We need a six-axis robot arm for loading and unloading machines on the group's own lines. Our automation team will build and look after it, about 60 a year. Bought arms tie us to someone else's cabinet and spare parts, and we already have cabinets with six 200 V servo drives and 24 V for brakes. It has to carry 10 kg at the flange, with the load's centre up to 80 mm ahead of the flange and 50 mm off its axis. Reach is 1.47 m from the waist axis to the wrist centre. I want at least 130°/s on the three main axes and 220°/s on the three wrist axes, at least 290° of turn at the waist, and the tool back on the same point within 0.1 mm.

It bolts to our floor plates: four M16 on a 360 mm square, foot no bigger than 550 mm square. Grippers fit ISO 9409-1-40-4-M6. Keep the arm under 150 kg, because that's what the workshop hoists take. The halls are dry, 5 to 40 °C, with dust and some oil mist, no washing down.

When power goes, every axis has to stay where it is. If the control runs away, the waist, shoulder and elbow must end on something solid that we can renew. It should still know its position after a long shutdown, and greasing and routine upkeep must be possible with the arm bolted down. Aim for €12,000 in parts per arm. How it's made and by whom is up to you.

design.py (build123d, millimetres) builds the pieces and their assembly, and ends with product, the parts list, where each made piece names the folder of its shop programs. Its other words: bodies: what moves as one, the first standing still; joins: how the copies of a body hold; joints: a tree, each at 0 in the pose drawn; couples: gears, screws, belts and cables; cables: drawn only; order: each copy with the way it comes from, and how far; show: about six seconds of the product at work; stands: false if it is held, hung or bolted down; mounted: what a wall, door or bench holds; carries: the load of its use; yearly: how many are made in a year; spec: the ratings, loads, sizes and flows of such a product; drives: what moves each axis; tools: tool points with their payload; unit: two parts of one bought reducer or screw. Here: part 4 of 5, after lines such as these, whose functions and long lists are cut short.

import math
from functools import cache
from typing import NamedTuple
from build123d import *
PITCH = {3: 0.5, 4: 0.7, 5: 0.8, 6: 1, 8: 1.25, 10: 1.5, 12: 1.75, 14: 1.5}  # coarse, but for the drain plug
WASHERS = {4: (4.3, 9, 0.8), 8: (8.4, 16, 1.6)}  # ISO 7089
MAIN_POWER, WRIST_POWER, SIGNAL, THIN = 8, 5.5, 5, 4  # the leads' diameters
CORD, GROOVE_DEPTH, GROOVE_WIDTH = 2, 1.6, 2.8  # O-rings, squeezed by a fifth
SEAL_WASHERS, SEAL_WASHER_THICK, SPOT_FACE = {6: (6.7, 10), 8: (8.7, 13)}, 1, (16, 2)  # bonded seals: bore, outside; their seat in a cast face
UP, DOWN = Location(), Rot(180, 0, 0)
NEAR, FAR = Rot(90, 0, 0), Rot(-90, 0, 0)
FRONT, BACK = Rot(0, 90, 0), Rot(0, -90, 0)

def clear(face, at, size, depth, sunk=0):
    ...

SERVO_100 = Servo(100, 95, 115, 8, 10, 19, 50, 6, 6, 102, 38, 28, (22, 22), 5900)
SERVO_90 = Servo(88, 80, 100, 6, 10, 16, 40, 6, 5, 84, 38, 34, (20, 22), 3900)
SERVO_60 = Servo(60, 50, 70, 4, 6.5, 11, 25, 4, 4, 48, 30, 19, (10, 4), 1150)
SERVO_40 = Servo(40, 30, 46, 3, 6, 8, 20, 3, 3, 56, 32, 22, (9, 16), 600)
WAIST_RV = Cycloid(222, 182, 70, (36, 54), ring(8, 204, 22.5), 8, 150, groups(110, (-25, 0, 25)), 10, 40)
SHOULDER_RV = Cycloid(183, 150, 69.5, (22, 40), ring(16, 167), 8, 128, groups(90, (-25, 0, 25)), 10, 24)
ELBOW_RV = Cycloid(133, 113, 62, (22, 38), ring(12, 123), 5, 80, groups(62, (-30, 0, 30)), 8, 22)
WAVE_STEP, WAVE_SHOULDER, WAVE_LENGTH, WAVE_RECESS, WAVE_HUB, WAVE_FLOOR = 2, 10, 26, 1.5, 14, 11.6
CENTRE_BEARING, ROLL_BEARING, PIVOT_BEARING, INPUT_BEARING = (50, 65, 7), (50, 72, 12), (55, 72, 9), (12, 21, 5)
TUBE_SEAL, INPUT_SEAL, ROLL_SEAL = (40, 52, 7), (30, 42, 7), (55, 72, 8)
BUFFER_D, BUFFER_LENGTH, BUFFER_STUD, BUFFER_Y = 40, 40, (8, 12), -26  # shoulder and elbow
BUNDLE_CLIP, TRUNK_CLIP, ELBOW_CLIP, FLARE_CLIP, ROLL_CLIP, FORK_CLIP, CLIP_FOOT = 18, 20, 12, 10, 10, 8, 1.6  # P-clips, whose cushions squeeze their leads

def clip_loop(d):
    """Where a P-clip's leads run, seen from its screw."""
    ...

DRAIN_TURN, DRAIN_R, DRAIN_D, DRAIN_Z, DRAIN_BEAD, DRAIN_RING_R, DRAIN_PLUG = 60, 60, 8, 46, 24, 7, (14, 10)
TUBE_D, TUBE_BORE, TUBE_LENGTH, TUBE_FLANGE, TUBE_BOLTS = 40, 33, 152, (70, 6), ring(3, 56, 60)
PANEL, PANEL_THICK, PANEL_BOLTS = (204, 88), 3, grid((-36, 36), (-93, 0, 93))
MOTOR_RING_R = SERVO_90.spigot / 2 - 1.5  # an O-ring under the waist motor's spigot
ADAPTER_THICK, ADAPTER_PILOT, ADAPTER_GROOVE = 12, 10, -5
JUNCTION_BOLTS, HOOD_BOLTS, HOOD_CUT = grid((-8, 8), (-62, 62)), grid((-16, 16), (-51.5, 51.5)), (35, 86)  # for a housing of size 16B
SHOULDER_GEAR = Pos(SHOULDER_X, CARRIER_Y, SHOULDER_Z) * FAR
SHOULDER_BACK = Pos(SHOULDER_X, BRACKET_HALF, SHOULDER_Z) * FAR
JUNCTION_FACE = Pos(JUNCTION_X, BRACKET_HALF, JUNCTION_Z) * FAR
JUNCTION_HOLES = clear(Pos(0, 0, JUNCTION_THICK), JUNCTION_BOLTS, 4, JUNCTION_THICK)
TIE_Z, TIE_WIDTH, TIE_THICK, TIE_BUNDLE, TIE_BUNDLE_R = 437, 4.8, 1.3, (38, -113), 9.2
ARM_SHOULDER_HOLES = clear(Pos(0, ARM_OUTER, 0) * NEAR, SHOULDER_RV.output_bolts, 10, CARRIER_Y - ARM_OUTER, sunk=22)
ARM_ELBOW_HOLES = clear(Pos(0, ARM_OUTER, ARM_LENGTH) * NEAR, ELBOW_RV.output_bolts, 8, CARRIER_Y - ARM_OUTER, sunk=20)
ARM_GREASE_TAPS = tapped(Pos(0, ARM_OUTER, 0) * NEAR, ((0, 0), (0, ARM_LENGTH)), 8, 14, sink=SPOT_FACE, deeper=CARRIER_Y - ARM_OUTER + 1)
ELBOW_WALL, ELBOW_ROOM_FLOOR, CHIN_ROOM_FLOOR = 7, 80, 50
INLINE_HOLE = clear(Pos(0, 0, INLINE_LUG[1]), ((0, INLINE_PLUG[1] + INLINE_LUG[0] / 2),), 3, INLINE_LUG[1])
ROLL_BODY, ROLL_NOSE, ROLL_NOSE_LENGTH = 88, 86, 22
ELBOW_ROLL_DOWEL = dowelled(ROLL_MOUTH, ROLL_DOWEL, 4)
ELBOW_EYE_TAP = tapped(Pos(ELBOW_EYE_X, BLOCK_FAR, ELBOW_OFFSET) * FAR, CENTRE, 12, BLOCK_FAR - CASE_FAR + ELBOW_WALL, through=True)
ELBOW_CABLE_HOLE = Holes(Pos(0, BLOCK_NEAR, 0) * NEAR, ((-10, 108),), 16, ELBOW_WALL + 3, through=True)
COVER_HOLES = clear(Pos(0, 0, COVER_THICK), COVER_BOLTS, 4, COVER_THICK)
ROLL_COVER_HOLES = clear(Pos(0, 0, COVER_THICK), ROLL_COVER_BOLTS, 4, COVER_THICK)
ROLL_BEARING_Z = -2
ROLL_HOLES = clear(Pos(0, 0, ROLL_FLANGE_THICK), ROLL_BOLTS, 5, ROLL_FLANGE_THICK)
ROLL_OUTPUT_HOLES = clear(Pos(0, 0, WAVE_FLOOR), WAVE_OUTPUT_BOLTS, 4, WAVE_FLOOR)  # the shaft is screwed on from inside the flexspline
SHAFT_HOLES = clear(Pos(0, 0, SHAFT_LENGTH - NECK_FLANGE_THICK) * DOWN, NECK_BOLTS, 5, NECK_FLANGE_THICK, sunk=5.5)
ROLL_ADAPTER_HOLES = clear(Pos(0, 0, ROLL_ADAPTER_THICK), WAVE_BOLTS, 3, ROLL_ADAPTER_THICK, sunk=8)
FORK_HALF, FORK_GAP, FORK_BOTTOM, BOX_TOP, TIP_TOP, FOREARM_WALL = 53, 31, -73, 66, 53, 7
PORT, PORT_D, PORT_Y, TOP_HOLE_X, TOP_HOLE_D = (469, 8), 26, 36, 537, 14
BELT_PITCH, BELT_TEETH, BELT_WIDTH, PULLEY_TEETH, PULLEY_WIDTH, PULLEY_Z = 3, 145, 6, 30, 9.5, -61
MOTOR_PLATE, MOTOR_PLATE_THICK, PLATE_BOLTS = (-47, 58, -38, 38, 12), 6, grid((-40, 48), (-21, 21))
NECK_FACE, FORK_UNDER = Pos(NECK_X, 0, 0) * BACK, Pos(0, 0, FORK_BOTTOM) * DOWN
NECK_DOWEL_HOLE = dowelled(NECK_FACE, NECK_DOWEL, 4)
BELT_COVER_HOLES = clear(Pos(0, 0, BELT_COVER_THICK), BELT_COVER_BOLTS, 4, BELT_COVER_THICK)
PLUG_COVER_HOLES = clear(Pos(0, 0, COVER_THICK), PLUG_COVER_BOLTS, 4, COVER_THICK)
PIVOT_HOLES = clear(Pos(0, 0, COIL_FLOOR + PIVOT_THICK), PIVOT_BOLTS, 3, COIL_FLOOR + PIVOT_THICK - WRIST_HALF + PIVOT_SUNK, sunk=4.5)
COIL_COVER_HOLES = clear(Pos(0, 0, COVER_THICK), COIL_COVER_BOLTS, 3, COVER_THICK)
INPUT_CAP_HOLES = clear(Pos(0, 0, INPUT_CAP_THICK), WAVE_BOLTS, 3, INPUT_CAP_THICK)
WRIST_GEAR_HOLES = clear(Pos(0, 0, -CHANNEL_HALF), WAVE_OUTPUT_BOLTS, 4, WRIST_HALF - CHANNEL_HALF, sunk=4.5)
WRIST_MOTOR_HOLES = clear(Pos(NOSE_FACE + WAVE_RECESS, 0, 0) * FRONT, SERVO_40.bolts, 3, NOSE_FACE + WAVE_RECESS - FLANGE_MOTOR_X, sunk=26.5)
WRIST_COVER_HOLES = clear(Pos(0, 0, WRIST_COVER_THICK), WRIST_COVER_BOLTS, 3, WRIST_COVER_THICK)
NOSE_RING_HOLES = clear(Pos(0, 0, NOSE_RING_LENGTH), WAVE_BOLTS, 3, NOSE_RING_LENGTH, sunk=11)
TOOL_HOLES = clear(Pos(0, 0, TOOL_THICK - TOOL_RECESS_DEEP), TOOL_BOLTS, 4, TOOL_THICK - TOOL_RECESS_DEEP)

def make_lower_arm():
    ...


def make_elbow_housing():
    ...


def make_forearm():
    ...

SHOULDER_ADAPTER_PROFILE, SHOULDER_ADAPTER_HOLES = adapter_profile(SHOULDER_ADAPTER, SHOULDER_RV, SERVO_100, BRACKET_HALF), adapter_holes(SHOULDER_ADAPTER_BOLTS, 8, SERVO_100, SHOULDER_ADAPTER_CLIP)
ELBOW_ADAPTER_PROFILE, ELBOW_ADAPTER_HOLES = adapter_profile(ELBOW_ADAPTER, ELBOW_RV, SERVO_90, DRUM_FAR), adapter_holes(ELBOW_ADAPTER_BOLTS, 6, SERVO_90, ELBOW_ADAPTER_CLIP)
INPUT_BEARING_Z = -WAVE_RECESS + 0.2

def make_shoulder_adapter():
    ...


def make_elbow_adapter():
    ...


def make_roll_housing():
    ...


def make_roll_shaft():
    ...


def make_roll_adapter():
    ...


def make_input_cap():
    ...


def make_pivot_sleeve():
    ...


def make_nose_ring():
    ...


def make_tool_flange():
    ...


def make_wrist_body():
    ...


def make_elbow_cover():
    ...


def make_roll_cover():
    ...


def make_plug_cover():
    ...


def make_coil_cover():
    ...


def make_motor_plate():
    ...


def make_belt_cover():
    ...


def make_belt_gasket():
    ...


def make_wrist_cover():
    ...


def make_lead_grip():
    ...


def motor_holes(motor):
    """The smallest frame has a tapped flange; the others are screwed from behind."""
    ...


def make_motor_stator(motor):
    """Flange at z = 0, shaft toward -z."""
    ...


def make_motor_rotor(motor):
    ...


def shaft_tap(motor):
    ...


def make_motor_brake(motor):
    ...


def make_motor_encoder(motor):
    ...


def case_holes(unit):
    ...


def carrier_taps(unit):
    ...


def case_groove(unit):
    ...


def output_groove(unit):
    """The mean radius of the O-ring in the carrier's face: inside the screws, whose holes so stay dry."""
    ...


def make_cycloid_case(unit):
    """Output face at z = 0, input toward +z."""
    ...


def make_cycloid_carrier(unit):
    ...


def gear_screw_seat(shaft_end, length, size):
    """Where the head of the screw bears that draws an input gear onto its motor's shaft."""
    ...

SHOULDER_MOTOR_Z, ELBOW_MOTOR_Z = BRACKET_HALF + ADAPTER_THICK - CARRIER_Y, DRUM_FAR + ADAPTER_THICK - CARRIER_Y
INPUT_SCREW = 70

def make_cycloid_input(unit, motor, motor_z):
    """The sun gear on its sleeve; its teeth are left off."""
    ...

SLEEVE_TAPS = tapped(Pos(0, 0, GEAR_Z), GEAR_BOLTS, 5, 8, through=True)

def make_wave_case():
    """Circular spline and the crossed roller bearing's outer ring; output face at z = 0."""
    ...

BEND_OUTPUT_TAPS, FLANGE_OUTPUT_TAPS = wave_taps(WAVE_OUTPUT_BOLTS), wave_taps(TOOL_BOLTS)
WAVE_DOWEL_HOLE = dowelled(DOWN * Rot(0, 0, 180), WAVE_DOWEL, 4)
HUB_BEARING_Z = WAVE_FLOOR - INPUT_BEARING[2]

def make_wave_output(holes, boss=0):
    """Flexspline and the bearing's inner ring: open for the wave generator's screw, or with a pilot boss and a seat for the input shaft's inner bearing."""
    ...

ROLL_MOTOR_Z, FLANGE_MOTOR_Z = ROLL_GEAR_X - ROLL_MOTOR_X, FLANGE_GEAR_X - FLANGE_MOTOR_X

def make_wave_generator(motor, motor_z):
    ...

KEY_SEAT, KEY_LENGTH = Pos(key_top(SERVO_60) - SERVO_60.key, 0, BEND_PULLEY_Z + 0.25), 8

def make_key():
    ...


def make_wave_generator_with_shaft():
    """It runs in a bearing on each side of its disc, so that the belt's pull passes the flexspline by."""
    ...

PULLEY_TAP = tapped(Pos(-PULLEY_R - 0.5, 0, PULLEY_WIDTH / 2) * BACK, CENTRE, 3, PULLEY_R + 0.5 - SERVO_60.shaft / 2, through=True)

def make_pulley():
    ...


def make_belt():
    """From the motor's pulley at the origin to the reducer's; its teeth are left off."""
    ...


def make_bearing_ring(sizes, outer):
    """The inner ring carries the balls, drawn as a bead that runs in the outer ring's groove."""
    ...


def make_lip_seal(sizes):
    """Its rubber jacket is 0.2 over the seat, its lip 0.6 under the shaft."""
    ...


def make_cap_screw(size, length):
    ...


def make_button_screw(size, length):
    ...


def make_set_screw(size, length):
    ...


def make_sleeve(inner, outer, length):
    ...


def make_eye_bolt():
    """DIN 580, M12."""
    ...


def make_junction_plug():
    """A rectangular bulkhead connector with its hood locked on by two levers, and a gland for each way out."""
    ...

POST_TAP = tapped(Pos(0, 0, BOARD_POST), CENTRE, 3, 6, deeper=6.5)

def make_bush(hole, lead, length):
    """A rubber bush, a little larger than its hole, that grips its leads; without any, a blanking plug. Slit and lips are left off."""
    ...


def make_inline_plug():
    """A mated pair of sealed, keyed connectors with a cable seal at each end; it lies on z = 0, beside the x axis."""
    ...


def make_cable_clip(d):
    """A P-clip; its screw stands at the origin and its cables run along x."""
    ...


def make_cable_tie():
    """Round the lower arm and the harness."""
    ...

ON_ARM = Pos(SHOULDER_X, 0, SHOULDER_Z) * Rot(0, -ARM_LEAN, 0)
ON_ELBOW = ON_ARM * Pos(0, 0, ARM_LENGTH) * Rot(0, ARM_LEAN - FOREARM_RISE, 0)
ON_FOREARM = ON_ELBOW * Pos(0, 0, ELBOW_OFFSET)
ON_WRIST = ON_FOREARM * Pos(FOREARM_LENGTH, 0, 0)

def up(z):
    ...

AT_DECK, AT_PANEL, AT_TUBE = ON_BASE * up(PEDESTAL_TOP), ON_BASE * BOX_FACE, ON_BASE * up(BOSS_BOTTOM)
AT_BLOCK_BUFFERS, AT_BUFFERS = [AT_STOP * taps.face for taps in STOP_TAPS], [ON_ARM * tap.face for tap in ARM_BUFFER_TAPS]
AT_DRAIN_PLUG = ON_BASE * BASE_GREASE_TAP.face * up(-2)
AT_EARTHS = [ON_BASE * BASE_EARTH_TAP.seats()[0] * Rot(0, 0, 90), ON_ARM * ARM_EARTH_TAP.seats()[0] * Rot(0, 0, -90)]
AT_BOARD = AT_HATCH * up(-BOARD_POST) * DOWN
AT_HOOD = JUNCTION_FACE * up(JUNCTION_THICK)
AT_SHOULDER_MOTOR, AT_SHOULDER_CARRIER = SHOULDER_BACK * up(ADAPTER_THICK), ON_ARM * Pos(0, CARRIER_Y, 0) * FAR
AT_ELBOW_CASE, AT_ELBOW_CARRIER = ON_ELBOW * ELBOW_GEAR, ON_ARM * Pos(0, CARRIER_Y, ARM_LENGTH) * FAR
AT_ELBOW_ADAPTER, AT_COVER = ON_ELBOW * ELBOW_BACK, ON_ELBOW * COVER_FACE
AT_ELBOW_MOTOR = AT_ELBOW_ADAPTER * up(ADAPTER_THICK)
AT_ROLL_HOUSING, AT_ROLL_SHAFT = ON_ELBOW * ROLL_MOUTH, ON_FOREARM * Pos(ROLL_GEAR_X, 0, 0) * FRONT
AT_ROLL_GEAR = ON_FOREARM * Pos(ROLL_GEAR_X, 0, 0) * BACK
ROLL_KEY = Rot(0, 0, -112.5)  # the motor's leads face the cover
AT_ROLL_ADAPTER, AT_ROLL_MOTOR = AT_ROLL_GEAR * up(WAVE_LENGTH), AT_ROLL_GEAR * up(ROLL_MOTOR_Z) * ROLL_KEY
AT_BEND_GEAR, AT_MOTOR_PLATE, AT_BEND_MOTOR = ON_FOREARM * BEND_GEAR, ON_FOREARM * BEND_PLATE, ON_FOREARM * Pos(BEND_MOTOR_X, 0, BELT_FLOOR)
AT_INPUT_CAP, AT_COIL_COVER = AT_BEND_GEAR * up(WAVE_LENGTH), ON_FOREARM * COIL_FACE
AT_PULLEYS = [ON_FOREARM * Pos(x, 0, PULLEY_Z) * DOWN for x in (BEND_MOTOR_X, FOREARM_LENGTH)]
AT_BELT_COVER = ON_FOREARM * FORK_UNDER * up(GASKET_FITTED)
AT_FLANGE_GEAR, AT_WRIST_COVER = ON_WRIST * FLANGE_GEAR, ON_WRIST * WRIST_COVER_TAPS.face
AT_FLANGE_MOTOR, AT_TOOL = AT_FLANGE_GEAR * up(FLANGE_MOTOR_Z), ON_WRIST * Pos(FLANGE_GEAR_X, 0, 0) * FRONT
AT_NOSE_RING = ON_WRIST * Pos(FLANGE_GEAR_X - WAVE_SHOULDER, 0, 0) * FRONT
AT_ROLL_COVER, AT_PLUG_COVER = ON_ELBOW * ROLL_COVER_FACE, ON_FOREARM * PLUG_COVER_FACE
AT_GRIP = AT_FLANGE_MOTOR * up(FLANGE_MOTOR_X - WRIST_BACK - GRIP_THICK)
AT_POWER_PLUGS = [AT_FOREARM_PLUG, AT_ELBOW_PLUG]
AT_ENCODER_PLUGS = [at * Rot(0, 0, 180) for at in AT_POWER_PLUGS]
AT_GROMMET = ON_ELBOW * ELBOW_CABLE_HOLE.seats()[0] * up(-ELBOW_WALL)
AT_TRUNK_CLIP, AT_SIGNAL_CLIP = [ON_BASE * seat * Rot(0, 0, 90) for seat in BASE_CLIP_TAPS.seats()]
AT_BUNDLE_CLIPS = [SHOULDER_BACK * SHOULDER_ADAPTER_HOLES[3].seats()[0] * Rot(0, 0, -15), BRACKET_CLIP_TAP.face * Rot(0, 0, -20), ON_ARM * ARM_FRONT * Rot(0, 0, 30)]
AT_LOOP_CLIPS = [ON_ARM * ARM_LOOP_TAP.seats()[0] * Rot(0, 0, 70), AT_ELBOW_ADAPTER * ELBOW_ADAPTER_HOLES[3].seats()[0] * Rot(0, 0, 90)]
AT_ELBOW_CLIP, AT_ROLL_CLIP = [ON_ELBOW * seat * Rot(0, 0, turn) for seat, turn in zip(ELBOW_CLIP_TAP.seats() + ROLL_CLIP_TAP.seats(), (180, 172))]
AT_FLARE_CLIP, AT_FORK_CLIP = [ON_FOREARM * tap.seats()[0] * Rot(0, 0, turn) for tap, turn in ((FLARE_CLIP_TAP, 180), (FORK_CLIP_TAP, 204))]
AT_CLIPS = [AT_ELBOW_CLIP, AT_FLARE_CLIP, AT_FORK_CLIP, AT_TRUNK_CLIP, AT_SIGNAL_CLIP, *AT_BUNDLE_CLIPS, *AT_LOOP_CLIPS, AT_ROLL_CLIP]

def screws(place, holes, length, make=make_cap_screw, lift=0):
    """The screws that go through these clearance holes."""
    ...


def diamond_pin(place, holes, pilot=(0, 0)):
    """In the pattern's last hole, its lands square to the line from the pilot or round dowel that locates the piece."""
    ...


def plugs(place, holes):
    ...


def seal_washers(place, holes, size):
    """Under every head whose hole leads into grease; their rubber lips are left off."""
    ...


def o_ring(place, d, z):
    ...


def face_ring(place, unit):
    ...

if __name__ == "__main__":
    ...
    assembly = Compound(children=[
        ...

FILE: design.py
        *screws(JUNCTION_FACE, JUNCTION_HOLES, 12, make_button_screw),  # Junction plate screw
        AT_HOOD * make_junction_plug(),  # Junction plug-1
        *screws(AT_HOOD, clear(up(4), HOOD_BOLTS, 4, 4), 8),  # Junction plug screw
        SHOULDER_GEAR * make_cycloid_case(SHOULDER_RV),  # Shoulder reducer case-1
        AT_SHOULDER_CARRIER * make_cycloid_carrier(SHOULDER_RV),  # Shoulder reducer carrier-1
        SHOULDER_GEAR * make_cycloid_input(SHOULDER_RV, SERVO_100, SHOULDER_MOTOR_Z),  # Shoulder reducer sun gear-1
        o_ring(SHOULDER_GEAR, SHOULDER_RV.pilot, case_groove(SHOULDER_RV)),  # Shoulder O-ring-1
        o_ring(SHOULDER_BACK, SHOULDER_RV.pilot, ADAPTER_GROOVE),  # Shoulder O-ring-2
        face_ring(AT_SHOULDER_CARRIER, SHOULDER_RV),  # Shoulder carrier O-ring-1
        *screws(SHOULDER_GEAR, case_holes(SHOULDER_RV), 30),  # Shoulder case screw
        SHOULDER_BACK * make_shoulder_adapter(),  # Shoulder adapter-1
        *[at * up(-ADAPTER_PILOT + INPUT_SEAL[2]) * DOWN * make_lip_seal(INPUT_SEAL) for at in (SHOULDER_BACK, AT_ELBOW_ADAPTER)],  # Input seal
        *screws(SHOULDER_BACK, SHOULDER_ADAPTER_HOLES[0], 25),  # Shoulder adapter screw
        *[*seal_washers(SHOULDER_BACK, SHOULDER_ADAPTER_HOLES[2], 6), *seal_washers(AT_ELBOW_ADAPTER, ELBOW_ADAPTER_HOLES[2], 6)],  # Adapter plug washer
        *[*plugs(SHOULDER_BACK, SHOULDER_ADAPTER_HOLES[2]), *plugs(AT_ELBOW_ADAPTER, ELBOW_ADAPTER_HOLES[2])],  # Adapter grease plug

        AT_SHOULDER_MOTOR * make_motor_stator(SERVO_100),  # Shoulder motor stator-1
        AT_SHOULDER_MOTOR * make_motor_rotor(SERVO_100),  # Shoulder motor rotor-1
        AT_SHOULDER_MOTOR * make_motor_brake(SERVO_100),  # Shoulder motor brake-1
        AT_SHOULDER_MOTOR * make_motor_encoder(SERVO_100),  # Shoulder motor encoder-1
        *screws(AT_SHOULDER_MOTOR, motor_holes(SERVO_100), 20),  # Shoulder motor screw
        *[at * up(gear_screw_seat(-m.shaft_length, INPUT_SCREW, 6)) * DOWN * make_cap_screw(6, INPUT_SCREW) for at, m in ((AT_SHOULDER_MOTOR, SERVO_100), (AT_ELBOW_MOTOR, SERVO_90))],  # Sun gear screw
        ON_ARM * make_lower_arm(),  # Lower arm-1
        *screws(ON_ARM, ARM_SHOULDER_HOLES, 45),  # Arm foot screw
        *screws(ON_ARM, ARM_ELBOW_HOLES, 45),  # Arm head screw
        *seal_washers(ON_ARM, ARM_GREASE_TAPS, 8),  # Arm plug washer
        *plugs(ON_ARM, ARM_GREASE_TAPS),  # Arm grease plug
        ON_ARM * up(TIE_Z) * make_cable_tie(),  # Cable tie-1
        *[at * make_cable_clip(BUNDLE_CLIP) for at in AT_BUNDLE_CLIPS],  # Harness clip
        # J3
        ON_ELBOW * make_elbow_housing(),  # Elbow housing-1
        AT_ELBOW_CASE * make_cycloid_case(ELBOW_RV),  # Elbow reducer case-1
        AT_ELBOW_CARRIER * make_cycloid_carrier(ELBOW_RV),  # Elbow reducer carrier-1
        AT_ELBOW_CASE * make_cycloid_input(ELBOW_RV, SERVO_90, ELBOW_MOTOR_Z),  # Elbow reducer sun gear-1
        o_ring(AT_ELBOW_CASE, ELBOW_RV.pilot, case_groove(ELBOW_RV)),  # Elbow O-ring-1
        o_ring(AT_ELBOW_ADAPTER, ELBOW_RV.pilot, ADAPTER_GROOVE),  # Elbow O-ring-2
        face_ring(AT_ELBOW_CARRIER, ELBOW_RV),  # Elbow carrier O-ring-1
        *screws(AT_ELBOW_CASE, case_holes(ELBOW_RV), 25),  # Elbow case screw
        AT_ELBOW_ADAPTER * make_elbow_adapter(),  # Elbow adapter-1
        *screws(AT_ELBOW_ADAPTER, ELBOW_ADAPTER_HOLES[0], 25),  # Elbow adapter screw
        AT_ELBOW_MOTOR * make_motor_stator(SERVO_90),  # Elbow motor stator-1
        AT_ELBOW_MOTOR * make_motor_rotor(SERVO_90),  # Elbow motor rotor-1
        AT_ELBOW_MOTOR * make_motor_brake(SERVO_90),  # Elbow motor brake-1
        AT_ELBOW_MOTOR * make_motor_encoder(SERVO_90),  # Elbow motor encoder-1
        *screws(AT_ELBOW_MOTOR, motor_holes(SERVO_90), 20),  # Elbow motor screw
        AT_COVER * make_elbow_cover(),  # Elbow cover-1
        AT_GROMMET * make_bush(ELBOW_CABLE_HOLE.d, WRIST_POWER + SIGNAL, ELBOW_WALL + 1),  # Elbow grommet-1
        *screws(AT_COVER, COVER_HOLES, 8, make_button_screw),  # Elbow cover screw
        AT_ROLL_COVER * make_roll_cover(),  # Roll cover-1
        *screws(AT_ROLL_COVER, ROLL_COVER_HOLES, 8, make_button_screw),  # Roll cover screw
        ON_ELBOW * ELBOW_EYE_TAP.face * Rot(0, 0, 90) * make_eye_bolt(),  # Eye bolt-3
        *[at * make_cable_clip(ELBOW_CLIP) for at in (AT_ELBOW_CLIP, *AT_LOOP_CLIPS)],  # Cable clip
        AT_ROLL_CLIP * make_cable_clip(ROLL_CLIP),  # Roll clip-1
        *[at * up(CLIP_FOOT) * make_cap_screw(4, 8) for at in AT_CLIPS],  # Clip screw
        # J4
        AT_ROLL_HOUSING * make_roll_housing(),  # Roll housing-1
        *screws(AT_ROLL_HOUSING, ROLL_HOLES, 20),  # Roll housing screw
        diamond_pin(ON_ELBOW, ELBOW_ROLL_DOWEL),  # Roll housing dowel-1
        AT_ROLL_HOUSING * up(ROLL_BEARING_Z) * make_bearing_ring(ROLL_BEARING, True),  # Roll bearing outer ring-1
        AT_ROLL_HOUSING * up(ROLL_BEARING_Z) * make_bearing_ring(ROLL_BEARING, False),  # Roll bearing inner ring-1
        AT_ROLL_HOUSING * up(ROLL_NOSE_LENGTH) * DOWN * make_lip_seal(ROLL_SEAL),  # Roll seal-1
        AT_ROLL_GEAR * make_wave_case(),  # Roll reducer case-1
        AT_ROLL_GEAR * make_wave_output(ROLL_OUTPUT_HOLES),  # Roll reducer flexspline-1
        AT_ROLL_GEAR * ROLL_KEY * make_wave_generator(SERVO_60, ROLL_MOTOR_Z),  # Roll reducer wave generator-1
        AT_ROLL_GEAR * up(WAVE_HUB) * DOWN * make_cap_screw(4, 12),  # Roll generator screw-1
        AT_ROLL_ADAPTER * make_roll_adapter(),  # Roll adapter-1
        *screws(AT_ROLL_ADAPTER, ROLL_ADAPTER_HOLES, 30),  # Roll reducer screw
        AT_ROLL_MOTOR * make_motor_stator(SERVO_60),  # Roll motor stator-1
        AT_ROLL_MOTOR * make_motor_rotor(SERVO_60),  # Roll motor rotor-1
        AT_ROLL_MOTOR * make_motor_brake(SERVO_60),  # Roll motor brake-1
        AT_ROLL_MOTOR * make_motor_encoder(SERVO_60),  # Roll motor encoder-1
        *screws(AT_ROLL_MOTOR, motor_holes(SERVO_60), 16),  # Roll motor screw
        AT_ROLL_SHAFT * make_roll_shaft(),  # Roll shaft-1
        *screws(AT_ROLL_GEAR, ROLL_OUTPUT_HOLES, 20),  # Roll shaft screw
        *[diamond_pin(at, WAVE_DOWEL_HOLE) for at in (AT_ROLL_GEAR, AT_BEND_GEAR, AT_FLANGE_GEAR)],  # Output dowel
        ON_FOREARM * make_forearm(),  # Forearm-1
        *screws(AT_ROLL_SHAFT, SHAFT_HOLES, 20),  # Neck screw
        diamond_pin(ON_FOREARM, NECK_DOWEL_HOLE),  # Neck dowel-1
        *[at * make_cable_clip(FLARE_CLIP) for at in (AT_FLARE_CLIP, AT_SIGNAL_CLIP)],  # Cable clamp
        # J5
        AT_BEND_MOTOR * make_motor_stator(SERVO_60),  # Bend motor stator-1
        AT_BEND_MOTOR * make_motor_rotor(SERVO_60),  # Bend motor rotor-1
        AT_BEND_MOTOR * make_motor_brake(SERVO_60),  # Bend motor brake-1
        AT_BEND_MOTOR * make_motor_encoder(SERVO_60),  # Bend motor encoder-1
        *screws(AT_BEND_MOTOR, motor_holes(SERVO_60), 12),  # Bend motor screw
        AT_MOTOR_PLATE * make_motor_plate(),  # Motor plate-1
        *[AT_MOTOR_PLATE * Pos(x, y, MOTOR_PLATE_THICK) * make_sleeve(*WASHERS[4]) for x, y in PLATE_BOLTS],  # Motor plate washer
        *screws(AT_MOTOR_PLATE, clear(up(MOTOR_PLATE_THICK), PLATE_BOLTS, 4, MOTOR_PLATE_THICK), 16, lift=WASHERS[4][2]),  # Motor plate screw
        *[at * make_pulley() for at in AT_PULLEYS],  # Pulley
        *[at * Pos(-SERVO_60.shaft / 2 - 6, 0, PULLEY_WIDTH / 2) * BACK * make_set_screw(3, 6) for at in AT_PULLEYS],  # Pulley set screw
        AT_PULLEYS[0] * up(PULLEY_WIDTH / 2) * make_belt(),  # Belt-1
        AT_BEND_GEAR * make_wave_case(),  # Bend reducer case-1
        AT_BEND_GEAR * make_wave_output(BEND_OUTPUT_TAPS, 2),  # Bend reducer flexspline-1
        AT_BEND_GEAR * make_wave_generator_with_shaft(),  # Bend reducer wave generator-1
        AT_BEND_GEAR * KEY_SEAT * make_key(),  # Pulley key-1
        AT_INPUT_CAP * make_input_cap(),  # Input cap-1
        *[AT_BEND_GEAR * up(z) * make_bearing_ring(INPUT_BEARING, True) for z in (WAVE_LENGTH + INPUT_BEARING_Z, HUB_BEARING_Z)],  # Input bearing outer ring
        *[AT_BEND_GEAR * up(z) * make_bearing_ring(INPUT_BEARING, False) for z in (WAVE_LENGTH + INPUT_BEARING_Z, HUB_BEARING_Z)],  # Input bearing inner ring
        *screws(AT_INPUT_CAP, INPUT_CAP_HOLES, 30),  # Bend reducer screw
        AT_PLUG_COVER * make_plug_cover(),  # Plug cover-1
        *screws(AT_PLUG_COVER, PLUG_COVER_HOLES, 10, make_button_screw),  # Plug cover screw
        ON_FOREARM * FORK_UNDER * make_belt_gasket(),  # Belt gasket-1
        AT_BELT_COVER * make_belt_cover(),  # Belt cover-1
        *screws(AT_BELT_COVER, BELT_COVER_HOLES, 10, make_button_screw),  # Belt cover screw
        ON_WRIST * make_pivot_sleeve(),  # Pivot sleeve-1
        *screws(ON_WRIST, PIVOT_HOLES, 16),  # Pivot screw
        ON_WRIST * up(FORK_GAP) * make_bearing_ring(PIVOT_BEARING, True),  # Pivot bearing outer ring-1
        ON_WRIST * up(FORK_GAP) * make_bearing_ring(PIVOT_BEARING, False),  # Pivot bearing inner ring-1
        AT_COIL_COVER * make_coil_cover(),  # Coil cover-1
        *screws(AT_COIL_COVER, COIL_COVER_HOLES, 8, make_button_screw),  # Coil cover screw
        ON_FOREARM * Pos(PORT[0], -PORT_Y, PORT[1]) * NEAR * make_bush(PORT_D, WRIST_POWER, 11),  # Port grommet-1
        ON_FOREARM * Pos(PORT[0], PORT_Y, PORT[1]) * FAR * make_bush(PORT_D, 0, 11),  # Port blanking plug-1
        ON_FOREARM * Pos(TOP_HOLE_X, 0, BOX_TOP - 7) * make_bush(TOP_HOLE_D, THIN, 8),  # Top grommet-1
        *[at * make_inline_plug() for at in AT_POWER_PLUGS],  # In-line plug
        *[at * make_inline_plug() for at in AT_ENCODER_PLUGS],  # Encoder plug
        *[s for at in (*AT_POWER_PLUGS, *AT_ENCODER_PLUGS) for s in screws(at, INLINE_HOLE, 8, make_button_screw)],  # In-line plug screw
        AT_FORK_CLIP * make_cable_clip(FORK_CLIP),  # Fork clip-1
        # J6
        ON_WRIST * make_wrist_body(),  # Wrist body-1
        *screws(ON_WRIST, WRIST_GEAR_HOLES, 10),  # Wrist screw
        AT_FLANGE_MOTOR * make_motor_stator(SERVO_40),  # Flange motor stator-1
        AT_FLANGE_MOTOR * make_motor_rotor(SERVO_40),  # Flange motor rotor-1
        AT_FLANGE_MOTOR * make_motor_brake(SERVO_40),  # Flange motor brake-1
        AT_FLANGE_MOTOR * make_motor_encoder(SERVO_40),  # Flange motor encoder-1
        *screws(ON_WRIST, WRIST_MOTOR_HOLES, 16),  # Flange motor screw
        AT_WRIST_COVER * make_wrist_cover(),  # Wrist cover-1
        AT_GRIP * make_lead_grip(),  # Lead grip-1
        *screws(AT_WRIST_COVER, WRIST_COVER_HOLES, 8, make_button_screw),  # Wrist cover screw
        AT_FLANGE_GEAR * make_wave_case(),  # Flange reducer case-1
        AT_FLANGE_GEAR * make_wave_output(FLANGE_OUTPUT_TAPS),  # Flange reducer flexspline-1
        AT_FLANGE_GEAR * make_wave_generator(SERVO_40, FLANGE_MOTOR_Z),  # Flange reducer wave generator-1
        AT_FLANGE_GEAR * up(WAVE_HUB) * DOWN * make_cap_screw(3, 35),  # Flange generator screw-1
        AT_NOSE_RING * make_nose_ring(),  # Nose ring-1
        *screws(AT_NOSE_RING, NOSE_RING_HOLES, 30),  # Nose screw
        AT_TOOL * make_tool_flange(),  # Tool flange-1
        *screws(AT_TOOL, TOOL_HOLES, 10),  # Tool flange screw
    ])


# ================================================================ the product
def point(place, *p):
    return [round(v, 3) for v in (place * Pos(*p) if p else place).position]


def way(place, x=0, y=0, z=1):
    return [round(v, 6) for v in (place * Pos(x, y, z)).position - place.position]


def threads(holes):
    return [{"male": False, "d": holes.d, "pitch": PITCH[holes.d], "from": point(seat), "to": point(seat, 0, 0, -holes.depth)} for seat in holes.seats()]


def stud(d, length):
    return [{"male": True, "d": d, "pitch": PITCH[d], "from": [0, 0, -length], "to": [0, 0, 0]}]


PAINT = "#565e5e paint"
# The foundry delivers the A356 castings heat-treated to T6 and the base stress-relieved; neither is listed as a step
MADE = {
    "Base": ("cast iron", PAINT), "Deck ring": ("aluminium 5052-H32", PAINT), "Connector plate": ("mild steel S235", PAINT), "Battery board": ("FR4", "green plastic"),
    "Cable tube": ("steel C45", "blackened steel"), "Waist gear": ("case-hardening steel 16MnCr5", "steel"), "Waist pinion": ("case-hardening steel 16MnCr5", "steel"),
    "Turntable": ("aluminium A356", PAINT), "Shoulder bracket": ("aluminium A356", PAINT), "Junction plate": ("mild steel S235", PAINT), "Shoulder adapter": ("aluminium 6061-T6", PAINT),
    "Lower arm": ("aluminium A356", PAINT), "Elbow housing": ("aluminium A356", PAINT), "Elbow adapter": ("aluminium 6061-T6", PAINT), "Elbow cover": ("aluminium 5052-H32", PAINT),
    "Roll housing": ("aluminium 6061-T6", PAINT), "Roll adapter": ("aluminium 6061-T6", "aluminium"), "Roll shaft": ("steel C45", "blackened steel"), "Forearm": ("aluminium A356", PAINT),
    "Motor plate": ("aluminium 5052-H32", "aluminium"), "Input cap": ("aluminium 6061-T6", "aluminium"), "Belt gasket": ("rubber NBR", "black rubber"), "Belt cover": ("aluminium 5052-H32", PAINT),
    "Pivot sleeve": ("steel C45", "blackened steel"), "Wrist body": ("aluminium 6061-T6", PAINT), "Wrist cover": ("aluminium 5052-H32", PAINT), "Nose ring": ("steel C45", "blackened steel"), "Tool flange": ("steel C45", "blackened steel"),
    "Waist stop": ("alloy steel 42CrMo4", PAINT), "Battery hatch": ("mild steel S235", PAINT), "Roll cover": ("aluminium 5052-H32", PAINT), "Plug cover": ("aluminium 5052-H32", PAINT), "Lead grip": ("rubber NBR", "black rubber"),
    "Coil cover": ("aluminium 5052-H32", PAINT),
}
SCREWS = {  # standard, count; cap screws are of class 12.9, and all but those of covers, plugs and earth (on spring washers) are set with thread locker
    "Deck screw": ("ISO4762 M8x20", 11), "Stop screw": ("ISO4762 M10x25", 4), "Earth screw": ("ISO4762 M6x12", 2), "Connector plate screw": ("ISO7380 M5x10", 4), "Socket screw": ("ISO4762 M3x6", 8), "Board screw": ("ISO4762 M3x6", 4), "Tube screw": ("ISO4762 M5x14", 3),
    "Waist carrier screw": ("ISO4762 M10x35", 9), "Waist case screw": ("ISO4762 M8x30", 8), "Waist gear screw": ("ISO4762 M5x16", 6), "Waist grease plug": ("ISO7380 M8x10", 2),
    "Waist motor screw": ("ISO4762 M6x20", 4), "Pinion screw": ("ISO4762 M6x16", 1), "Bracket dowel": ("ISO2338 8x20", 1), "Bracket screw": ("ISO4762 M8x25", 6),
    "Junction plate screw": ("ISO7380 M4x12", 4), "Junction plug screw": ("ISO4762 M4x8", 4), "Shoulder case screw": ("ISO4762 M8x30", 16), "Shoulder adapter screw": ("ISO4762 M8x25", 5),
    "Adapter grease plug": ("ISO7380 M6x8", 2), "Shoulder motor screw": ("ISO4762 M8x20", 4), "Sun gear screw": ("ISO4762 M6x70", 2), "Arm foot screw": ("ISO4762 M10x45", 9),
    "Arm head screw": ("ISO4762 M8x45", 9), "Arm grease plug": ("ISO7380 M8x10", 2), "Elbow case screw": ("ISO4762 M5x25", 12), "Elbow adapter screw": ("ISO4762 M6x25", 5),
    "Elbow motor screw": ("ISO4762 M6x20", 4), "Elbow cover screw": ("ISO7380 M4x8", 6), "Clip screw": ("ISO4762 M4x8", 11), "Roll housing screw": ("ISO4762 M5x20", 8),
    "Roll generator screw": ("ISO4762 M4x12", 1), "Roll reducer screw": ("ISO4762 M3x30", 8), "Roll motor screw": ("ISO4762 M4x16", 4), "Roll shaft screw": ("ISO4762 M4x20", 6),
    "Neck screw": ("ISO4762 M5x20", 8), "Bend motor screw": ("ISO4762 M4x12", 4), "Motor plate washer": ("ISO7089 M4", 4), "Motor plate screw": ("ISO4762 M4x16", 4),
    "Pulley set screw": ("ISO4026 M3x6", 2), "Bend reducer screw": ("ISO4762 M3x30", 8), "Belt cover screw": ("ISO7380 M4x10", 8), "Pivot screw": ("ISO4762 M3x16", 4),
    "Wrist screw": ("ISO4762 M4x10", 6), "Flange motor screw": ("ISO4762 M3x16", 4), "Wrist cover screw": ("ISO7380 M3x8", 4), "Flange generator screw": ("ISO4762 M3x35", 1),
    "Nose screw": ("ISO4762 M3x30", 8), "Tool flange screw": ("ISO4762 M4x10", 6), "Bracket washer": ("ISO7089 M8", 6), "Roll cover screw": ("ISO7380 M4x8", 4), "Plug cover screw": ("ISO7380 M4x10", 4),
    "Buffer screw": ("ISO4762 M5x12", 4), "Hatch screw": ("ISO7380 M5x12", 2), "Coil cover screw": ("ISO7380 M3x8", 4), "In-line plug screw": ("ISO7380 M3x8", 4),
    "Deck dowel": ("ISO2338 8x20", 1),
}
SEALED = {"Waist plug washer": (8, 2), "Adapter plug washer": (6, 2), "Arm plug washer": (8, 2)}  # thread, count
MOTORS = {"Waist": (SERVO_90, "1 kW, 3.2 N m"), "Shoulder": (SERVO_100, "1.5 kW, 4.8 N m"), "Elbow": (SERVO_90, "1 kW, 3.2 N m"), "Roll": (SERVO_60, "200 W, 0.64 N m"), "Bend": (SERVO_60, "200 W, 0.64 N m"), "Flange": (SERVO_40, "100 W, 0.32 N m")}


def bought(name, material, finish, grams, **more):
    return {"bought": name, "material": material, "finish": finish, "grams": round(grams, 1), **more}


def motor_pieces(axis):
    motor, rating = MOTORS[axis]
    name = f"AC servo motor {motor.frame} frame, 200 V {rating}, 3000 rpm (5000 at most), with shaft seal, 24 V brake, absolute encoder and thermal protector"
    flange = {"threads": threads(motor_holes(motor))} if motor.frame == 40 else {}
    return {f"{axis} motor stator": bought(name, "steel", "black paint", 0.52 * motor.grams, **flange), f"{axis} motor rotor": bought(name, "steel", "steel", 0.22 * motor.grams, threads=threads(shaft_tap(motor))),
            f"{axis} motor brake": bought(name, "steel", "black paint", 0.21 * motor.grams), f"{axis} motor encoder": bought(name, "aluminium", "black plastic", 0.05 * motor.grams)}


def cycloid_pieces(axis, unit, name, grams, **sun):
    return {f"{axis} reducer case": bought(name, "steel", "steel", grams[0]), f"{axis} reducer carrier": bought(name, "steel", "steel", grams[1], threads=threads(carrier_taps(unit))), f"{axis} reducer sun gear": bought(name, "steel", "steel", grams[2], **sun)}


def wave_pieces(axis, name, **output):
    """Their flanges and the motors' behind them are set with liquid gasket, which is not drawn."""
    return {f"{axis} reducer case": bought(name, "steel", "blackened steel", 340), f"{axis} reducer flexspline": bought(name, "steel", "steel", 180, **output), f"{axis} reducer wave generator": bought(name, "steel", "steel", 130)}


def bearing_pieces(role, number, sizes, grams):
    return {f"{role} bearing {side} ring": bought(f"ball bearing {number}, {sizes[0]} x {sizes[1]} x {sizes[2]}", "bearing steel 100Cr6", "steel", grams / 2) for side in ("inner", "outer")}


def seal_piece(sizes, grams):
    return bought(f"shaft seal DIN 3760 A {sizes[0]} x {sizes[1]} x {sizes[2]}, NBR", "rubber NBR", "black rubber", grams)


def o_ring_piece(mean_radius):
    return bought(f"O-ring {2 * mean_radius - CORD:.0f} x {CORD}, NBR", "rubber NBR", "black rubber", mean_radius / 40)


PIECES = {
    **{name: {"folder": name.lower().replace(" ", "_"), "material": material, "finish": finish} for name, (material, finish) in MADE.items()},
    **{name: {"bought": standard, "finish": "blackened steel"} for name, (standard, _) in SCREWS.items()},
    **{name: piece for axis in MOTORS for name, piece in motor_pieces(axis).items()},
    **cycloid_pieces("Waist", WAIST_RV, "hollow cycloidal reducer 50C, 32.54 to 1, 490 N m", (4300, 10300, 630), threads=threads(SLEEVE_TAPS)),
    **cycloid_pieces("Shoulder", SHOULDER_RV, "cycloidal reducer 60N, 121 to 1, 600 N m", (2900, 5700, 280)),
    **cycloid_pieces("Elbow", ELBOW_RV, "cycloidal reducer 25N, 81 to 1, 245 N m", (1250, 2550, 245)),
    **wave_pieces("Roll", "strain wave reducer, flat unit 20 with crossed roller bearing, 80 to 1, 24 N m"),
    **wave_pieces("Bend", "strain wave reducer, flat unit 20 with crossed roller bearing and input shaft for two bearings, 80 to 1, 24 N m", threads=threads(BEND_OUTPUT_TAPS)),
    **wave_pieces("Flange", "strain wave reducer, flat unit 20 with crossed roller bearing, 50 to 1, 17 N m", threads=threads(FLANGE_OUTPUT_TAPS)),
    **bearing_pieces("Centre", "6810", CENTRE_BEARING, 52), **bearing_pieces("Roll", "6910-2RS", ROLL_BEARING, 132), **bearing_pieces("Pivot", "6811-2RS", PIVOT_BEARING, 83), **bearing_pieces("Input", "6801-2RS", INPUT_BEARING, 6),
    "Tube seal": seal_piece(TUBE_SEAL, 13), "Input seal": seal_piece(INPUT_SEAL, 10), "Roll seal": seal_piece(ROLL_SEAL, 27),
    **{f"{name} O-ring": o_ring_piece(d / 2 - GROOVE_DEPTH + CORD / 2) for name, d in (("Tube", TUBE_D), ("Waist case", WAIST_RV.pilot), ("Shoulder", SHOULDER_RV.pilot), ("Elbow", ELBOW_RV.pilot))},
    **{f"{name} carrier O-ring": o_ring_piece(output_groove(unit)) for name, unit in (("Waist", WAIST_RV), ("Shoulder", SHOULDER_RV), ("Elbow", ELBOW_RV))},
    "Waist motor O-ring": o_ring_piece(MOTOR_RING_R), "Drain O-ring": o_ring_piece(DRAIN_RING_R),
    **{name: bought("diamond locating pin 8 x 20, hardened and ground: shank 8 p6 x 10, relieved head 7.96 with lands of 1.6", "steel", "blackened steel", 6.2) for name in ("Deck diamond pin", "Bracket diamond pin", "Carrier dowel")},
    **{name: bought("diamond locating pin 4 x 10, hardened and ground: shank 4 p6 x 5, relieved head 3.96 with lands of 0.8", "steel", "blackened steel", 0.8) for name in ("Roll housing dowel", "Neck dowel", "Output dowel")},
    "Drain plug": bought("taper screw plug DIN 906 M14 x 1.5, hexagon socket 7", "steel", "blackened steel", 10, threads=stud(*DRAIN_PLUG)),
    "Stop buffer": bought("cylindrical buffer 40 x 40, polyurethane 90 Shore A, on a steel foot with stud M8 x 12", "polyurethane", "black rubber", 85, threads=stud(*BUFFER_STUD)),
    "Waist buffer": bought("block buffer 50 x 40 x 25, polyurethane 90 Shore A, on a steel foot with two sunk holes for M5", "polyurethane", "black rubber", 82),
    **{name: bought(f"bonded seal washer M{m}, {SEAL_WASHERS[m][0]} x {SEAL_WASHERS[m][1]} x {SEAL_WASHER_THICK}, steel with NBR lip", "steel", "blackened steel", m / 16) for name, (m, _) in SEALED.items()},
    "Earth lug": bought("ring terminal DIN 46234 6-2.5, tinned", "copper", "zinc steel", 1.5),
    "Earth washer": bought("spring lock washer M6, DIN 127 B, 6.1 x 11.8 x 1.6", "spring steel", "zinc steel", 0.9),
    "Eye bolt": bought("eye bolt DIN580 M12, 340 kg, steel C15E", "forged steel C15E", "#6d7272 paint", 163, threads=stud(12, 20.5)),
    "Pinion washer": bought("washer DIN 440 M6, 6.6 x 22 x 2", "steel", "zinc steel", 5.4),
    "Standoff": bought("hexagon standoff M3 x 8, male and female", "brass", "brass", 1.4, threads=threads(POST_TAP) + stud(3, PANEL_THICK)),
    "Power socket": bought("keyed circular socket 28-21 with cable clamp, 37 poles, 500 V 13 A", "aluminium", "aluminium", 110),
    "Signal socket": bought("keyed circular socket 28-21 with cable clamp, 37 poles, screened, insert turned to position W", "aluminium", "aluminium", 110),
    "Junction plug": bought("keyed modular bulkhead connector 16B with two levers, high hood and glands M40 (nine holes), 2 M16 and 2 M12, four places, crimp contacts: double module of 20 poles 500 V 16 A, 12 poles 250 V 10 A, 36 poles 50 V 4 A", "aluminium", "dark grey paint", 760),
    "In-line plug": bought("keyed and latched in-line connector pair, sealed IP67, 6 poles 250 V 5 A, with cable seals and screw lug", "PA6", "white plastic", 9),
    "Encoder plug": bought("keyed and latched in-line connector pair, sealed IP67, screened all round, 6 poles 30 V 1 A, with cable seals and screw lug", "PA6", "white plastic", 11),
    "Elbow grommet": bought("push-in rubber cable grommet, slit, for hole 16, cables 5.5 and 5", "rubber NBR", "black rubber", 1.5),
    "Port grommet": bought("push-in rubber cable grommet, slit, for hole 26, cable 5.5", "rubber NBR", "black rubber", 7),
    "Port blanking plug": bought("push-in rubber blanking plug for hole 26", "rubber NBR", "black rubber", 7),
    "Top grommet": bought("push-in rubber cable grommet, slit, for hole 14, cable 4", "rubber NBR", "black rubber", 1.5),
    "Trunk grommet": bought("push-in rubber cable grommet, slit, for hole 44, bundle 22", "rubber NBR", "black rubber", 16),
    **{name: bought(f"P-clip {d} x 12, cushioned", "steel", "black rubber", 2 + 0.3 * d) for name, d in (("Harness clip", BUNDLE_CLIP), ("Trunk clip", TRUNK_CLIP), ("Cable clip", ELBOW_CLIP), ("Cable clamp", FLARE_CLIP), ("Roll clip", ROLL_CLIP), ("Fork clip", FORK_CLIP))},
    "Pulley key": bought("parallel key DIN 6885 B 4 x 4 x 8", "steel C45", "steel", 1),
    "Cable tie": bought("cable tie 4.8 x 430", "PA66", "grey plastic", 2.6, flexible=True),
    "Pulley": bought("timing pulley HTD 3M, 30 teeth, 6 mm belt, bore 11 with keyway", "aluminium 6061", "aluminium", 13, threads=threads(PULLEY_TAP)),
    "Belt": bought("timing belt HTD 3M, 6 wide, endless, 435 long, 145 teeth", "rubber", "black rubber", 6, flexible=True),
}


def each(*names):
    """Every copy of these screws and washers; any other piece has one."""
    return [f"{name}-{k + 1}" for name in names for k in range({**SCREWS, **SEALED}.get(name, ("", 1))[1])]


def some(name, *numbers):
    return [f"{name}-{k}" for k in numbers]


def earth(k):
    return [f"Earth {name}-{k}" for name in ("lug", "washer", "screw")]


def motor_case(axis):
    return each(f"{axis} motor stator", f"{axis} motor brake", f"{axis} motor encoder")


def whole_motor(axis):
    return motor_case(axis) + each(f"{axis} motor rotor")


def cycloid(axis):
    return each(f"{axis} reducer case", f"{axis} reducer carrier", f"{axis} reducer sun gear")


def bearing(role, k=1):
    return [f"{role} bearing inner ring-{k}", f"{role} bearing outer ring-{k}"]


BODIES = {
    "base": ["Base-1"],
    "turret": [*each("Turntable", "Waist reducer case", "Waist case O-ring", "Waist case screw", "Tube seal", "Waist plug washer", "Waist grease plug", "Waist motor O-ring", "Waist motor screw", "Shoulder bracket", "Bracket dowel", "Bracket diamond pin", "Bracket washer", "Bracket screw", "Trunk grommet", "Junction plate", "Junction plate screw", "Junction plug", "Junction plug screw",
                     "Shoulder reducer case", "Shoulder case screw", "Shoulder adapter", "Shoulder adapter screw", "Shoulder motor screw"), *motor_case("Waist"), *motor_case("Shoulder"),
               "Centre bearing outer ring-2", "Eye bolt-1", "Eye bolt-2", "Shoulder O-ring-1", "Shoulder O-ring-2", "Input seal-1", "Adapter plug washer-1", "Adapter grease plug-1", *some("Harness clip", 1, 2), *some("Clip screw", 6, 7)],

    "centre gear": [*each("Waist reducer sun gear", "Waist gear", "Waist gear screw"), "Centre bearing inner ring-1", "Centre bearing inner ring-2"],
    "waist rotor": each("Waist motor rotor", "Waist pinion", "Pinion washer", "Pinion screw"),
    "shoulder rotor": [*each("Shoulder motor rotor", "Shoulder reducer sun gear"), "Sun gear screw-1"],
    "lower arm": [*each("Lower arm", "Shoulder reducer carrier", "Shoulder carrier O-ring", "Arm foot screw", "Arm head screw", "Arm plug washer", "Arm grease plug", "Elbow reducer carrier", "Elbow carrier O-ring", "Cable tie"), *some("Carrier dowel", 2, 3), *some("Stop buffer", 1, 2, 3, 4), *earth(2),
                  "Harness clip-3", "Cable clip-2", *some("Clip screw", 8, 9)],
    "elbow": [*each("Elbow housing", "Elbow reducer case", "Elbow case screw", "Elbow adapter", "Elbow adapter screw", "Elbow motor screw", "Elbow cover", "Elbow grommet", "Elbow cover screw", "Cable clip", "Roll cover", "Roll cover screw", "Roll housing", "Roll housing screw", "Roll housing dowel", "Roll bearing outer ring", "Roll seal",
                    "Roll reducer case", "Roll adapter", "Roll reducer screw", "Roll motor screw"), *motor_case("Elbow"), *motor_case("Roll"), "Elbow O-ring-1", "Elbow O-ring-2", "Input seal-2", "Adapter plug washer-2", "Adapter grease plug-2", "Eye bolt-3",
              "Cable clip-3", "Roll clip-1", *some("Clip screw", 1, 10, 11), "In-line plug-2", "Encoder plug-2", *some("In-line plug screw", 2, 4)],
    "elbow rotor": [*each("Elbow motor rotor", "Elbow reducer sun gear"), "Sun gear screw-2"],
    "roll rotor": each("Roll motor rotor", "Roll reducer wave generator", "Roll generator screw"),
    "forearm": [*each("Forearm", "Roll shaft", "Roll shaft screw", "Roll reducer flexspline", "Roll bearing inner ring", "Neck screw", "Neck dowel", "Bend motor screw", "Motor plate", "Motor plate washer", "Motor plate screw", "Belt", "Bend reducer case", "Input cap", "Input bearing outer ring", "Bend reducer screw",
                      "Belt gasket", "Belt cover", "Belt cover screw", "Coil cover", "Coil cover screw", "Pivot bearing outer ring", "Port grommet", "Port blanking plug", "Top grommet", "In-line plug", "Encoder plug", "Cable clamp", "Fork clip", "Plug cover", "Plug cover screw"), *motor_case("Bend"), *some("Clip screw", 2, 3), *some("In-line plug screw", 1, 3), "Output dowel-1"],
    "bend rotor": ["Bend motor rotor-1", "Pulley-1", "Pulley set screw-1"],
    "bend input": ["Bend reducer wave generator-1", *some("Input bearing inner ring", 1, 2), "Pulley key-1", "Pulley-2", "Pulley set screw-2"],
    "wrist": [*each("Wrist body", "Wrist screw", "Bend reducer flexspline", "Pivot sleeve", "Pivot screw", "Pivot bearing inner ring", "Flange motor screw", "Wrist cover", "Wrist cover screw", "Lead grip", "Flange reducer case", "Nose ring", "Nose screw"), *motor_case("Flange"), "Input bearing outer ring-2", "Output dowel-2"],
    "flange rotor": each("Flange motor rotor", "Flange reducer wave generator", "Flange generator screw"),
    "flange": [*each("Tool flange", "Tool flange screw", "Flange reducer flexspline"), "Output dowel-3"],
}


def hinge(name, on, moves, place, limits=None, pose=0):
    """About the z of place; limits are counted from the axis's own zero, and pose is where it stands."""
    return {"name": name, "type": "hinge", "on": on, "moves": moves, "at": point(place), "axis": way(place), **({"range": [v - pose for v in limits]} if limits else {})}


def put(copies, place=None, travel=60, side=1):
    return {"put": copies, "from": way(place, z=side), "travel": travel} if place else {"put": copies}


def group(name, *steps):
    return {"group": name, "steps": list(steps)}


def fit_buffer(k):
    return [put([f"Waist buffer-{k}"], AT_BLOCK_BUFFERS[k - 1]), put(some("Buffer screw", 2 * k - 1, 2 * k), AT_BLOCK_BUFFERS[k - 1])]


def fit_clip(name, k):
    """A P-clip goes on with the k-th screw."""
    return [put([copy], AT_CLIPS[k - 1], 30) for copy in (name, f"Clip screw-{k}")]


def fit_earth(k):
    return [put([name], AT_EARTHS[k - 1]) for name in earth(k)]


AT_AHEAD, AT_BELOW = ON_FOREARM * FRONT, ON_FOREARM * DOWN
# The base stands on trestles until the trunks are clipped, and is anchored before the lower arm goes on.
# The trunks are made on the bench with their sockets; their crimped contacts are drawn up the tube and clicked into the junction plug.
ORDER = [
    put(["Base-1"]), *fit_earth(1), put(["Deck dowel-1", "Deck diamond pin-1", "Carrier dowel-1"], UP, 90), put(["Deck ring-1"], UP), put(each("Deck screw"), UP),
    put(["Waist stop-1"], UP), put(each("Stop screw"), UP), *fit_buffer(1), *fit_buffer(2), put(["Drain plug-1"], AT_DRAIN_PLUG),
    group("connector panel", put(["Connector plate-1"]), put(each("Power socket", "Signal socket"), AT_PANEL), put(each("Socket screw"), AT_PANEL)),
    group("hatch", put(["Battery hatch-1"]), put([f"Standoff-{k + 1}" for k in range(4)], AT_BOARD), put(["Battery board-1"], AT_BOARD), put(each("Board screw"), AT_BOARD)),
    group("centre gear", put(["Waist reducer sun gear-1"]), put(bearing("Centre"), DOWN), put(["Waist gear-1"], UP), put(each("Waist gear screw"), UP), put(bearing("Centre", 2), UP)),
    group("waist reducer", put(each("Waist reducer case", "Waist reducer carrier")), put(["Waist case O-ring-1"], UP), put(["Waist carrier O-ring-1", "Drain O-ring-1"], DOWN), put(["@centre gear"], UP)),
    group("bracket", put(["Shoulder bracket-1"]), put(["Trunk grommet-1"], DOWN)),
    group("turret", put(["Turntable-1"]), put(["Tube seal-1"], UP), put(each("Bracket dowel", "Bracket diamond pin"), UP), put(["@bracket"], UP), put(each("Bracket washer"), DOWN, 90), put(each("Bracket screw"), DOWN, 90), put(["@waist reducer"], DOWN, 90), put(each("Waist case screw"), DOWN, 80),
          put(["Junction plate-1"], FAR), put(each("Junction plate screw"), FAR), put(["Eye bolt-1", "Eye bolt-2"], UP)),
    put(["@turret"], UP, 120), put(each("Waist carrier screw"), DOWN, 80),
    group("cable tube", put(["Cable tube-1"]), put(["Tube O-ring-1"], UP, 130)), put(["@cable tube"], DOWN, 200), put(each("Tube screw"), DOWN),
    put(["@connector panel"], AT_PANEL), put(each("Connector plate screw"), AT_PANEL), put(["@hatch"], AT_PANEL), put(each("Hatch screw"), AT_PANEL),
    group("waist drive", put(whole_motor("Waist")), put(["Waist pinion-1"], DOWN), put(["Pinion washer-1"], DOWN), put(["Pinion screw-1"], DOWN)),
    put(["Waist motor O-ring-1"], UP, 20), put(["@waist drive"], UP, 220), put(each("Waist motor screw"), UP, 170), put(each("Waist plug washer"), UP, 30), put(each("Waist grease plug"), UP, 30),
    group("shoulder reducer", put(cycloid("Shoulder")), put(["Shoulder O-ring-1"], FAR), put(["Shoulder carrier O-ring-1"], NEAR)), put(["@shoulder reducer"], NEAR, 130), put(each("Shoulder case screw"), NEAR),
    group("shoulder adapter", put(["Shoulder adapter-1"]), put(["Input seal-1"], NEAR), put(["Shoulder O-ring-2"], NEAR)), put(["@shoulder adapter"], FAR), put(each("Shoulder adapter screw"), FAR), put(["Adapter plug washer-1"], FAR), put(["Adapter grease plug-1"], FAR),
    put(["Junction plug-1"], FAR), put(each("Junction plug screw"), FAR), *fit_clip("Trunk clip-1", 4), *fit_clip("Cable clamp-2", 5),
    put(whole_motor("Shoulder"), FAR, 80), put(each("Shoulder motor screw"), FAR, 180), put(["Sun gear screw-1"], NEAR, 100),
    group("lower arm", put(["Lower arm-1"]), put(some("Carrier dowel", 2, 3), FAR), *(put([f"Stop buffer-{k + 1}"], at, 30) for k, at in enumerate(AT_BUFFERS)), *fit_earth(2)),
    put(["@lower arm"], NEAR, 40), put(each("Arm foot screw"), NEAR, 80),
    group("elbow reducer", put(cycloid("Elbow")), put(["Elbow O-ring-1"], FAR), put(["Elbow carrier O-ring-1"], NEAR)),
    group("elbow adapter", put(["Elbow adapter-1"]), put(["Input seal-2"], NEAR), put(["Elbow O-ring-2"], NEAR)),
    group("elbow", put(["Elbow housing-1"]), put(["@elbow reducer"], NEAR, 130), put(each("Elbow case screw"), NEAR), put(["@elbow adapter"], FAR), put(each("Elbow adapter screw"), FAR), put(["Adapter plug washer-2"], FAR), put(["Adapter grease plug-2"], FAR),
          put(whole_motor("Elbow"), FAR, 80), put(each("Elbow motor screw"), FAR, 170), put(["Sun gear screw-2"], NEAR, 100), put(["Eye bolt-3"], FAR)),
    put(["@elbow"], FAR), put(each("Arm head screw"), NEAR, 80), put(each("Arm plug washer"), NEAR), put(each("Arm grease plug"), NEAR),
    group("roll drive", put(whole_motor("Roll")), put(["Roll reducer wave generator-1"], AT_AHEAD), put(["Roll generator screw-1"], AT_AHEAD)),
    group("roll cartridge", put(["Roll housing-1"]), put(each("Roll reducer case", "Roll reducer flexspline"), AT_ROLL_GEAR), put(["Output dowel-1"], AT_AHEAD, 120), put(["Roll adapter-1"], AT_ROLL_GEAR), put(each("Roll reducer screw"), AT_ROLL_GEAR)),
    put(["Roll housing dowel-1"], AT_AHEAD), put(["@roll cartridge"], AT_AHEAD, 140), put(each("Roll housing screw"), AT_AHEAD),
    group("pivot", put(["Pivot sleeve-1"]), put(bearing("Pivot"), AT_BELOW)), group("wrist cover", put(["Wrist cover-1"]), put(["Lead grip-1"], NEAR)),
    group("bend input", put(["Bend reducer wave generator-1"]), put(bearing("Input"), AT_BELOW), put(bearing("Input", 2), ON_FOREARM)),
    group("bend reducer", put(each("Bend reducer case", "Bend reducer flexspline")), put(["Output dowel-2"], ON_FOREARM), put(["@bend input"], AT_BELOW), put(["Input cap-1"], AT_BELOW), put(["Pulley key-1"], AT_AHEAD, 50), put(["Pulley-2"], AT_BELOW), put(["Pulley set screw-2"], AT_AHEAD, 50, -1)),
    group("bend drive", put(["Motor plate-1"]), put(whole_motor("Bend"), ON_FOREARM), put(each("Bend motor screw"), ON_FOREARM, 110), put(["Pulley-1"], AT_BELOW), put(["Pulley set screw-1"], AT_AHEAD, 60, -1)),
    # The flange reducer's dowel is pressed while an anvil still reaches the flexspline's floor.
    group("flange reducer", put(each("Flange reducer flexspline", "Flange reducer case")), put(["Output dowel-3"], AT_AHEAD), put(["Flange reducer wave generator-1"], AT_FLANGE_GEAR)),
    group("forearm", put(["Forearm-1"]), put(["Wrist body-1"], AT_AHEAD, 120), put(["@bend reducer"], AT_BELOW), put(each("Bend reducer screw"), AT_BELOW), put(each("Wrist screw"), ON_FOREARM, 110),
          {"put": whole_motor("Flange"), "path": [way(ON_FOREARM, -21, 0, 0), way(ON_FOREARM, 0, 100, 0)]}, put(each("Flange motor screw"), AT_AHEAD), put(["@wrist cover"], FAR), put(each("Wrist cover screw"), FAR),
          put(["@pivot"], ON_FOREARM), put(each("Pivot screw"), ON_FOREARM), put(["Coil cover-1"], ON_FOREARM), put(each("Coil cover screw"), ON_FOREARM),
          put(["@flange reducer"], AT_AHEAD), put(["Flange generator screw-1"], AT_AHEAD), put(["Nose ring-1"], AT_AHEAD), put(each("Nose screw"), AT_AHEAD), put(["Tool flange-1"], AT_AHEAD), put(each("Tool flange screw"), AT_AHEAD),
          put(["@bend drive"], AT_BELOW, 140), {"put": ["Belt-1"], "in_place": "wound"},
          put(each("Motor plate washer"), AT_BELOW), put(each("Motor plate screw"), AT_BELOW),
          put(["Belt gasket-1"], AT_BELOW), put(["Belt cover-1"], AT_BELOW), put(each("Belt cover screw"), AT_BELOW),
          put(["Neck dowel-1"], AT_ROLL_GEAR), put(["Roll shaft-1"], AT_ROLL_GEAR), put(each("Neck screw"), AT_ROLL_GEAR, 130), put(["Roll seal-1"], AT_ROLL_GEAR, 120), put(bearing("Roll"), AT_ROLL_GEAR, 120)),
    put(["@forearm"], AT_AHEAD, 120),  # a split shim under the shaft's flange presses the seal home
    put(each("Roll shaft screw"), AT_ROLL_GEAR, 220), put(["@roll drive"], AT_ROLL_GEAR, 220), put(each("Roll motor screw"), AT_ROLL_GEAR, 180), put(["Roll cover-1"], AT_ROLL_GEAR), put(each("Roll cover screw"), AT_ROLL_GEAR),
    put(["Elbow grommet-1"], NEAR), put(["Elbow cover-1"], FAR), put(each("Elbow cover screw"), FAR),
    put(["Port grommet-1"], NEAR), put(["Port blanking plug-1"], FAR), put(["Top grommet-1"], ON_FOREARM), put(["Plug cover-1"], FAR), put(each("Plug cover screw"), FAR),
    put(some("In-line plug", 1, 2), NEAR), put(some("Encoder plug", 1, 2), NEAR), put(each("In-line plug screw"), NEAR), *fit_clip("Fork clip-1", 3), *fit_clip("Cable clamp-1", 2), *fit_clip("Cable clip-1", 1), *fit_clip("Roll clip-1", 11),
    *fit_clip("Harness clip-1", 6), *fit_clip("Harness clip-2", 7), *fit_clip("Harness clip-3", 8), *fit_clip("Cable clip-2", 9), *fit_clip("Cable clip-3", 10), {"put": ["Cable tie-1"], "in_place": "tied"},
]

# ---------------------------------------------------------------- harness
# The cabinet (380 V three-phase, 8 A) is left out; it holds the main switch and fuses, a 200 V transformer, the drives, the 24 V supply and the safety relay.
#   200 V three-phase, drives 1 to 3   waist 5.6 A (17 peak), shoulder 8.2 A (25), elbow 5.6 A (17): 1.5 mm2, power socket, main trunk, junction plug, one power lead each
#   200 V three-phase, drives 4 to 6   roll and bend 1.5 A (4.5), flange 0.9 A (2.7): 0.5 mm2, power socket, wrist trunk, junction plug, one power lead each
#   24 V 4 A, brake outputs 1 to 6     0.8 A for each large brake and 0.3 A for each small one: one pair in each power lead
#   5 V 1 A, encoder inputs 1 to 6     0.15 A each, with data and the winding's temperature: signal socket, signal trunk, junction plug, one screened lead each
#   3.6 V 0.2 mA, battery board        fused; keeps the encoders' turn counts, and 0.22 F bridge a change of cell for 15 minutes: battery lead to the back of the signal socket, one pair in each encoder lead
#   Earth runs from the power socket to the base's own earth screw, through each power lead to the motor's frame and the link that carries it, and by a lead of its own from the junction plug to the lower arm.
#   Contacts, one a core               power socket 31 of 37: 18 phases, 12 brake cores, earth. Signal socket 25 of 37: four for each encoder, screen.
#                                      junction plug: 18 phases in the 20-pole module, 12 brake cores in the 12-pole, six cores for each encoder in the 36-pole, earth on its frame.
#                                      The peaks last 0.3 s, so that no contact carries more than 8.2 A r.m.s.
# The stop buttons on cabinet and pendant open the drives' contactors and the brakes' 24 V, so that the springs hold every axis. There is no fan.
# The three trunks are loose cores in braided sleeves, which twist with the waist between their clips in the base and the grommet in the bracket; each is drawn as one cable
def laid(body, place, *points):
    """A stretch of a cable's way that moves with this body."""
    return [(body, (place * Pos(p)).position) for p in points]


def heading(route, k):
    chords = [(route[i + 1][1] - route[i][1]) for i in (k - 1, k) if 0 <= i < len(route) - 1]
    return sum((chord / chord.length ** 2 for chord in chords), Vector()).normalized()


def beside(route, u, v):
    """One lead's own way in the bundle that follows this route."""
    out, side = [], Vector(0, 1, 0)
    for k, (body, p) in enumerate(route):
        run = heading(route, k)
        side = (side - run * side.dot(run)).normalized()
        out.append((body, p + side * u + run.cross(side) * v))
    return out


def cable(d, route, start=None, end=None):
    """start and end: the ways in which it leaves and meets its plugs."""
    ways = [start, *[None] * (len(route) - 2), end]
    return {"d": d, "finish": "black rubber", "through": [[body, [round(v, 1) for v in p], [round(v, 3) for v in given or heading(route, k)]] for k, ((body, p), given) in enumerate(zip(route, ways))]}


def to_motor(d, route, body, place, motor, k, start=None):
    """A lead that ends in a motor's power plug (k = 0) or encoder plug (k = 1)."""
    return cable(d, route + laid(body, place, motor.plugs[k]), start, way(place, z=-1) if motor.frame == 40 else way(place, 1, 0, 0))


def in_clip(body, place, d, u=0, v=0):
    """Through a P-clip toward the tool, u and v off its middle."""
    _, y, z = clip_loop(d)
    return laid(body, place, (6, y + u, z + v), (-6, y + u, z + v))
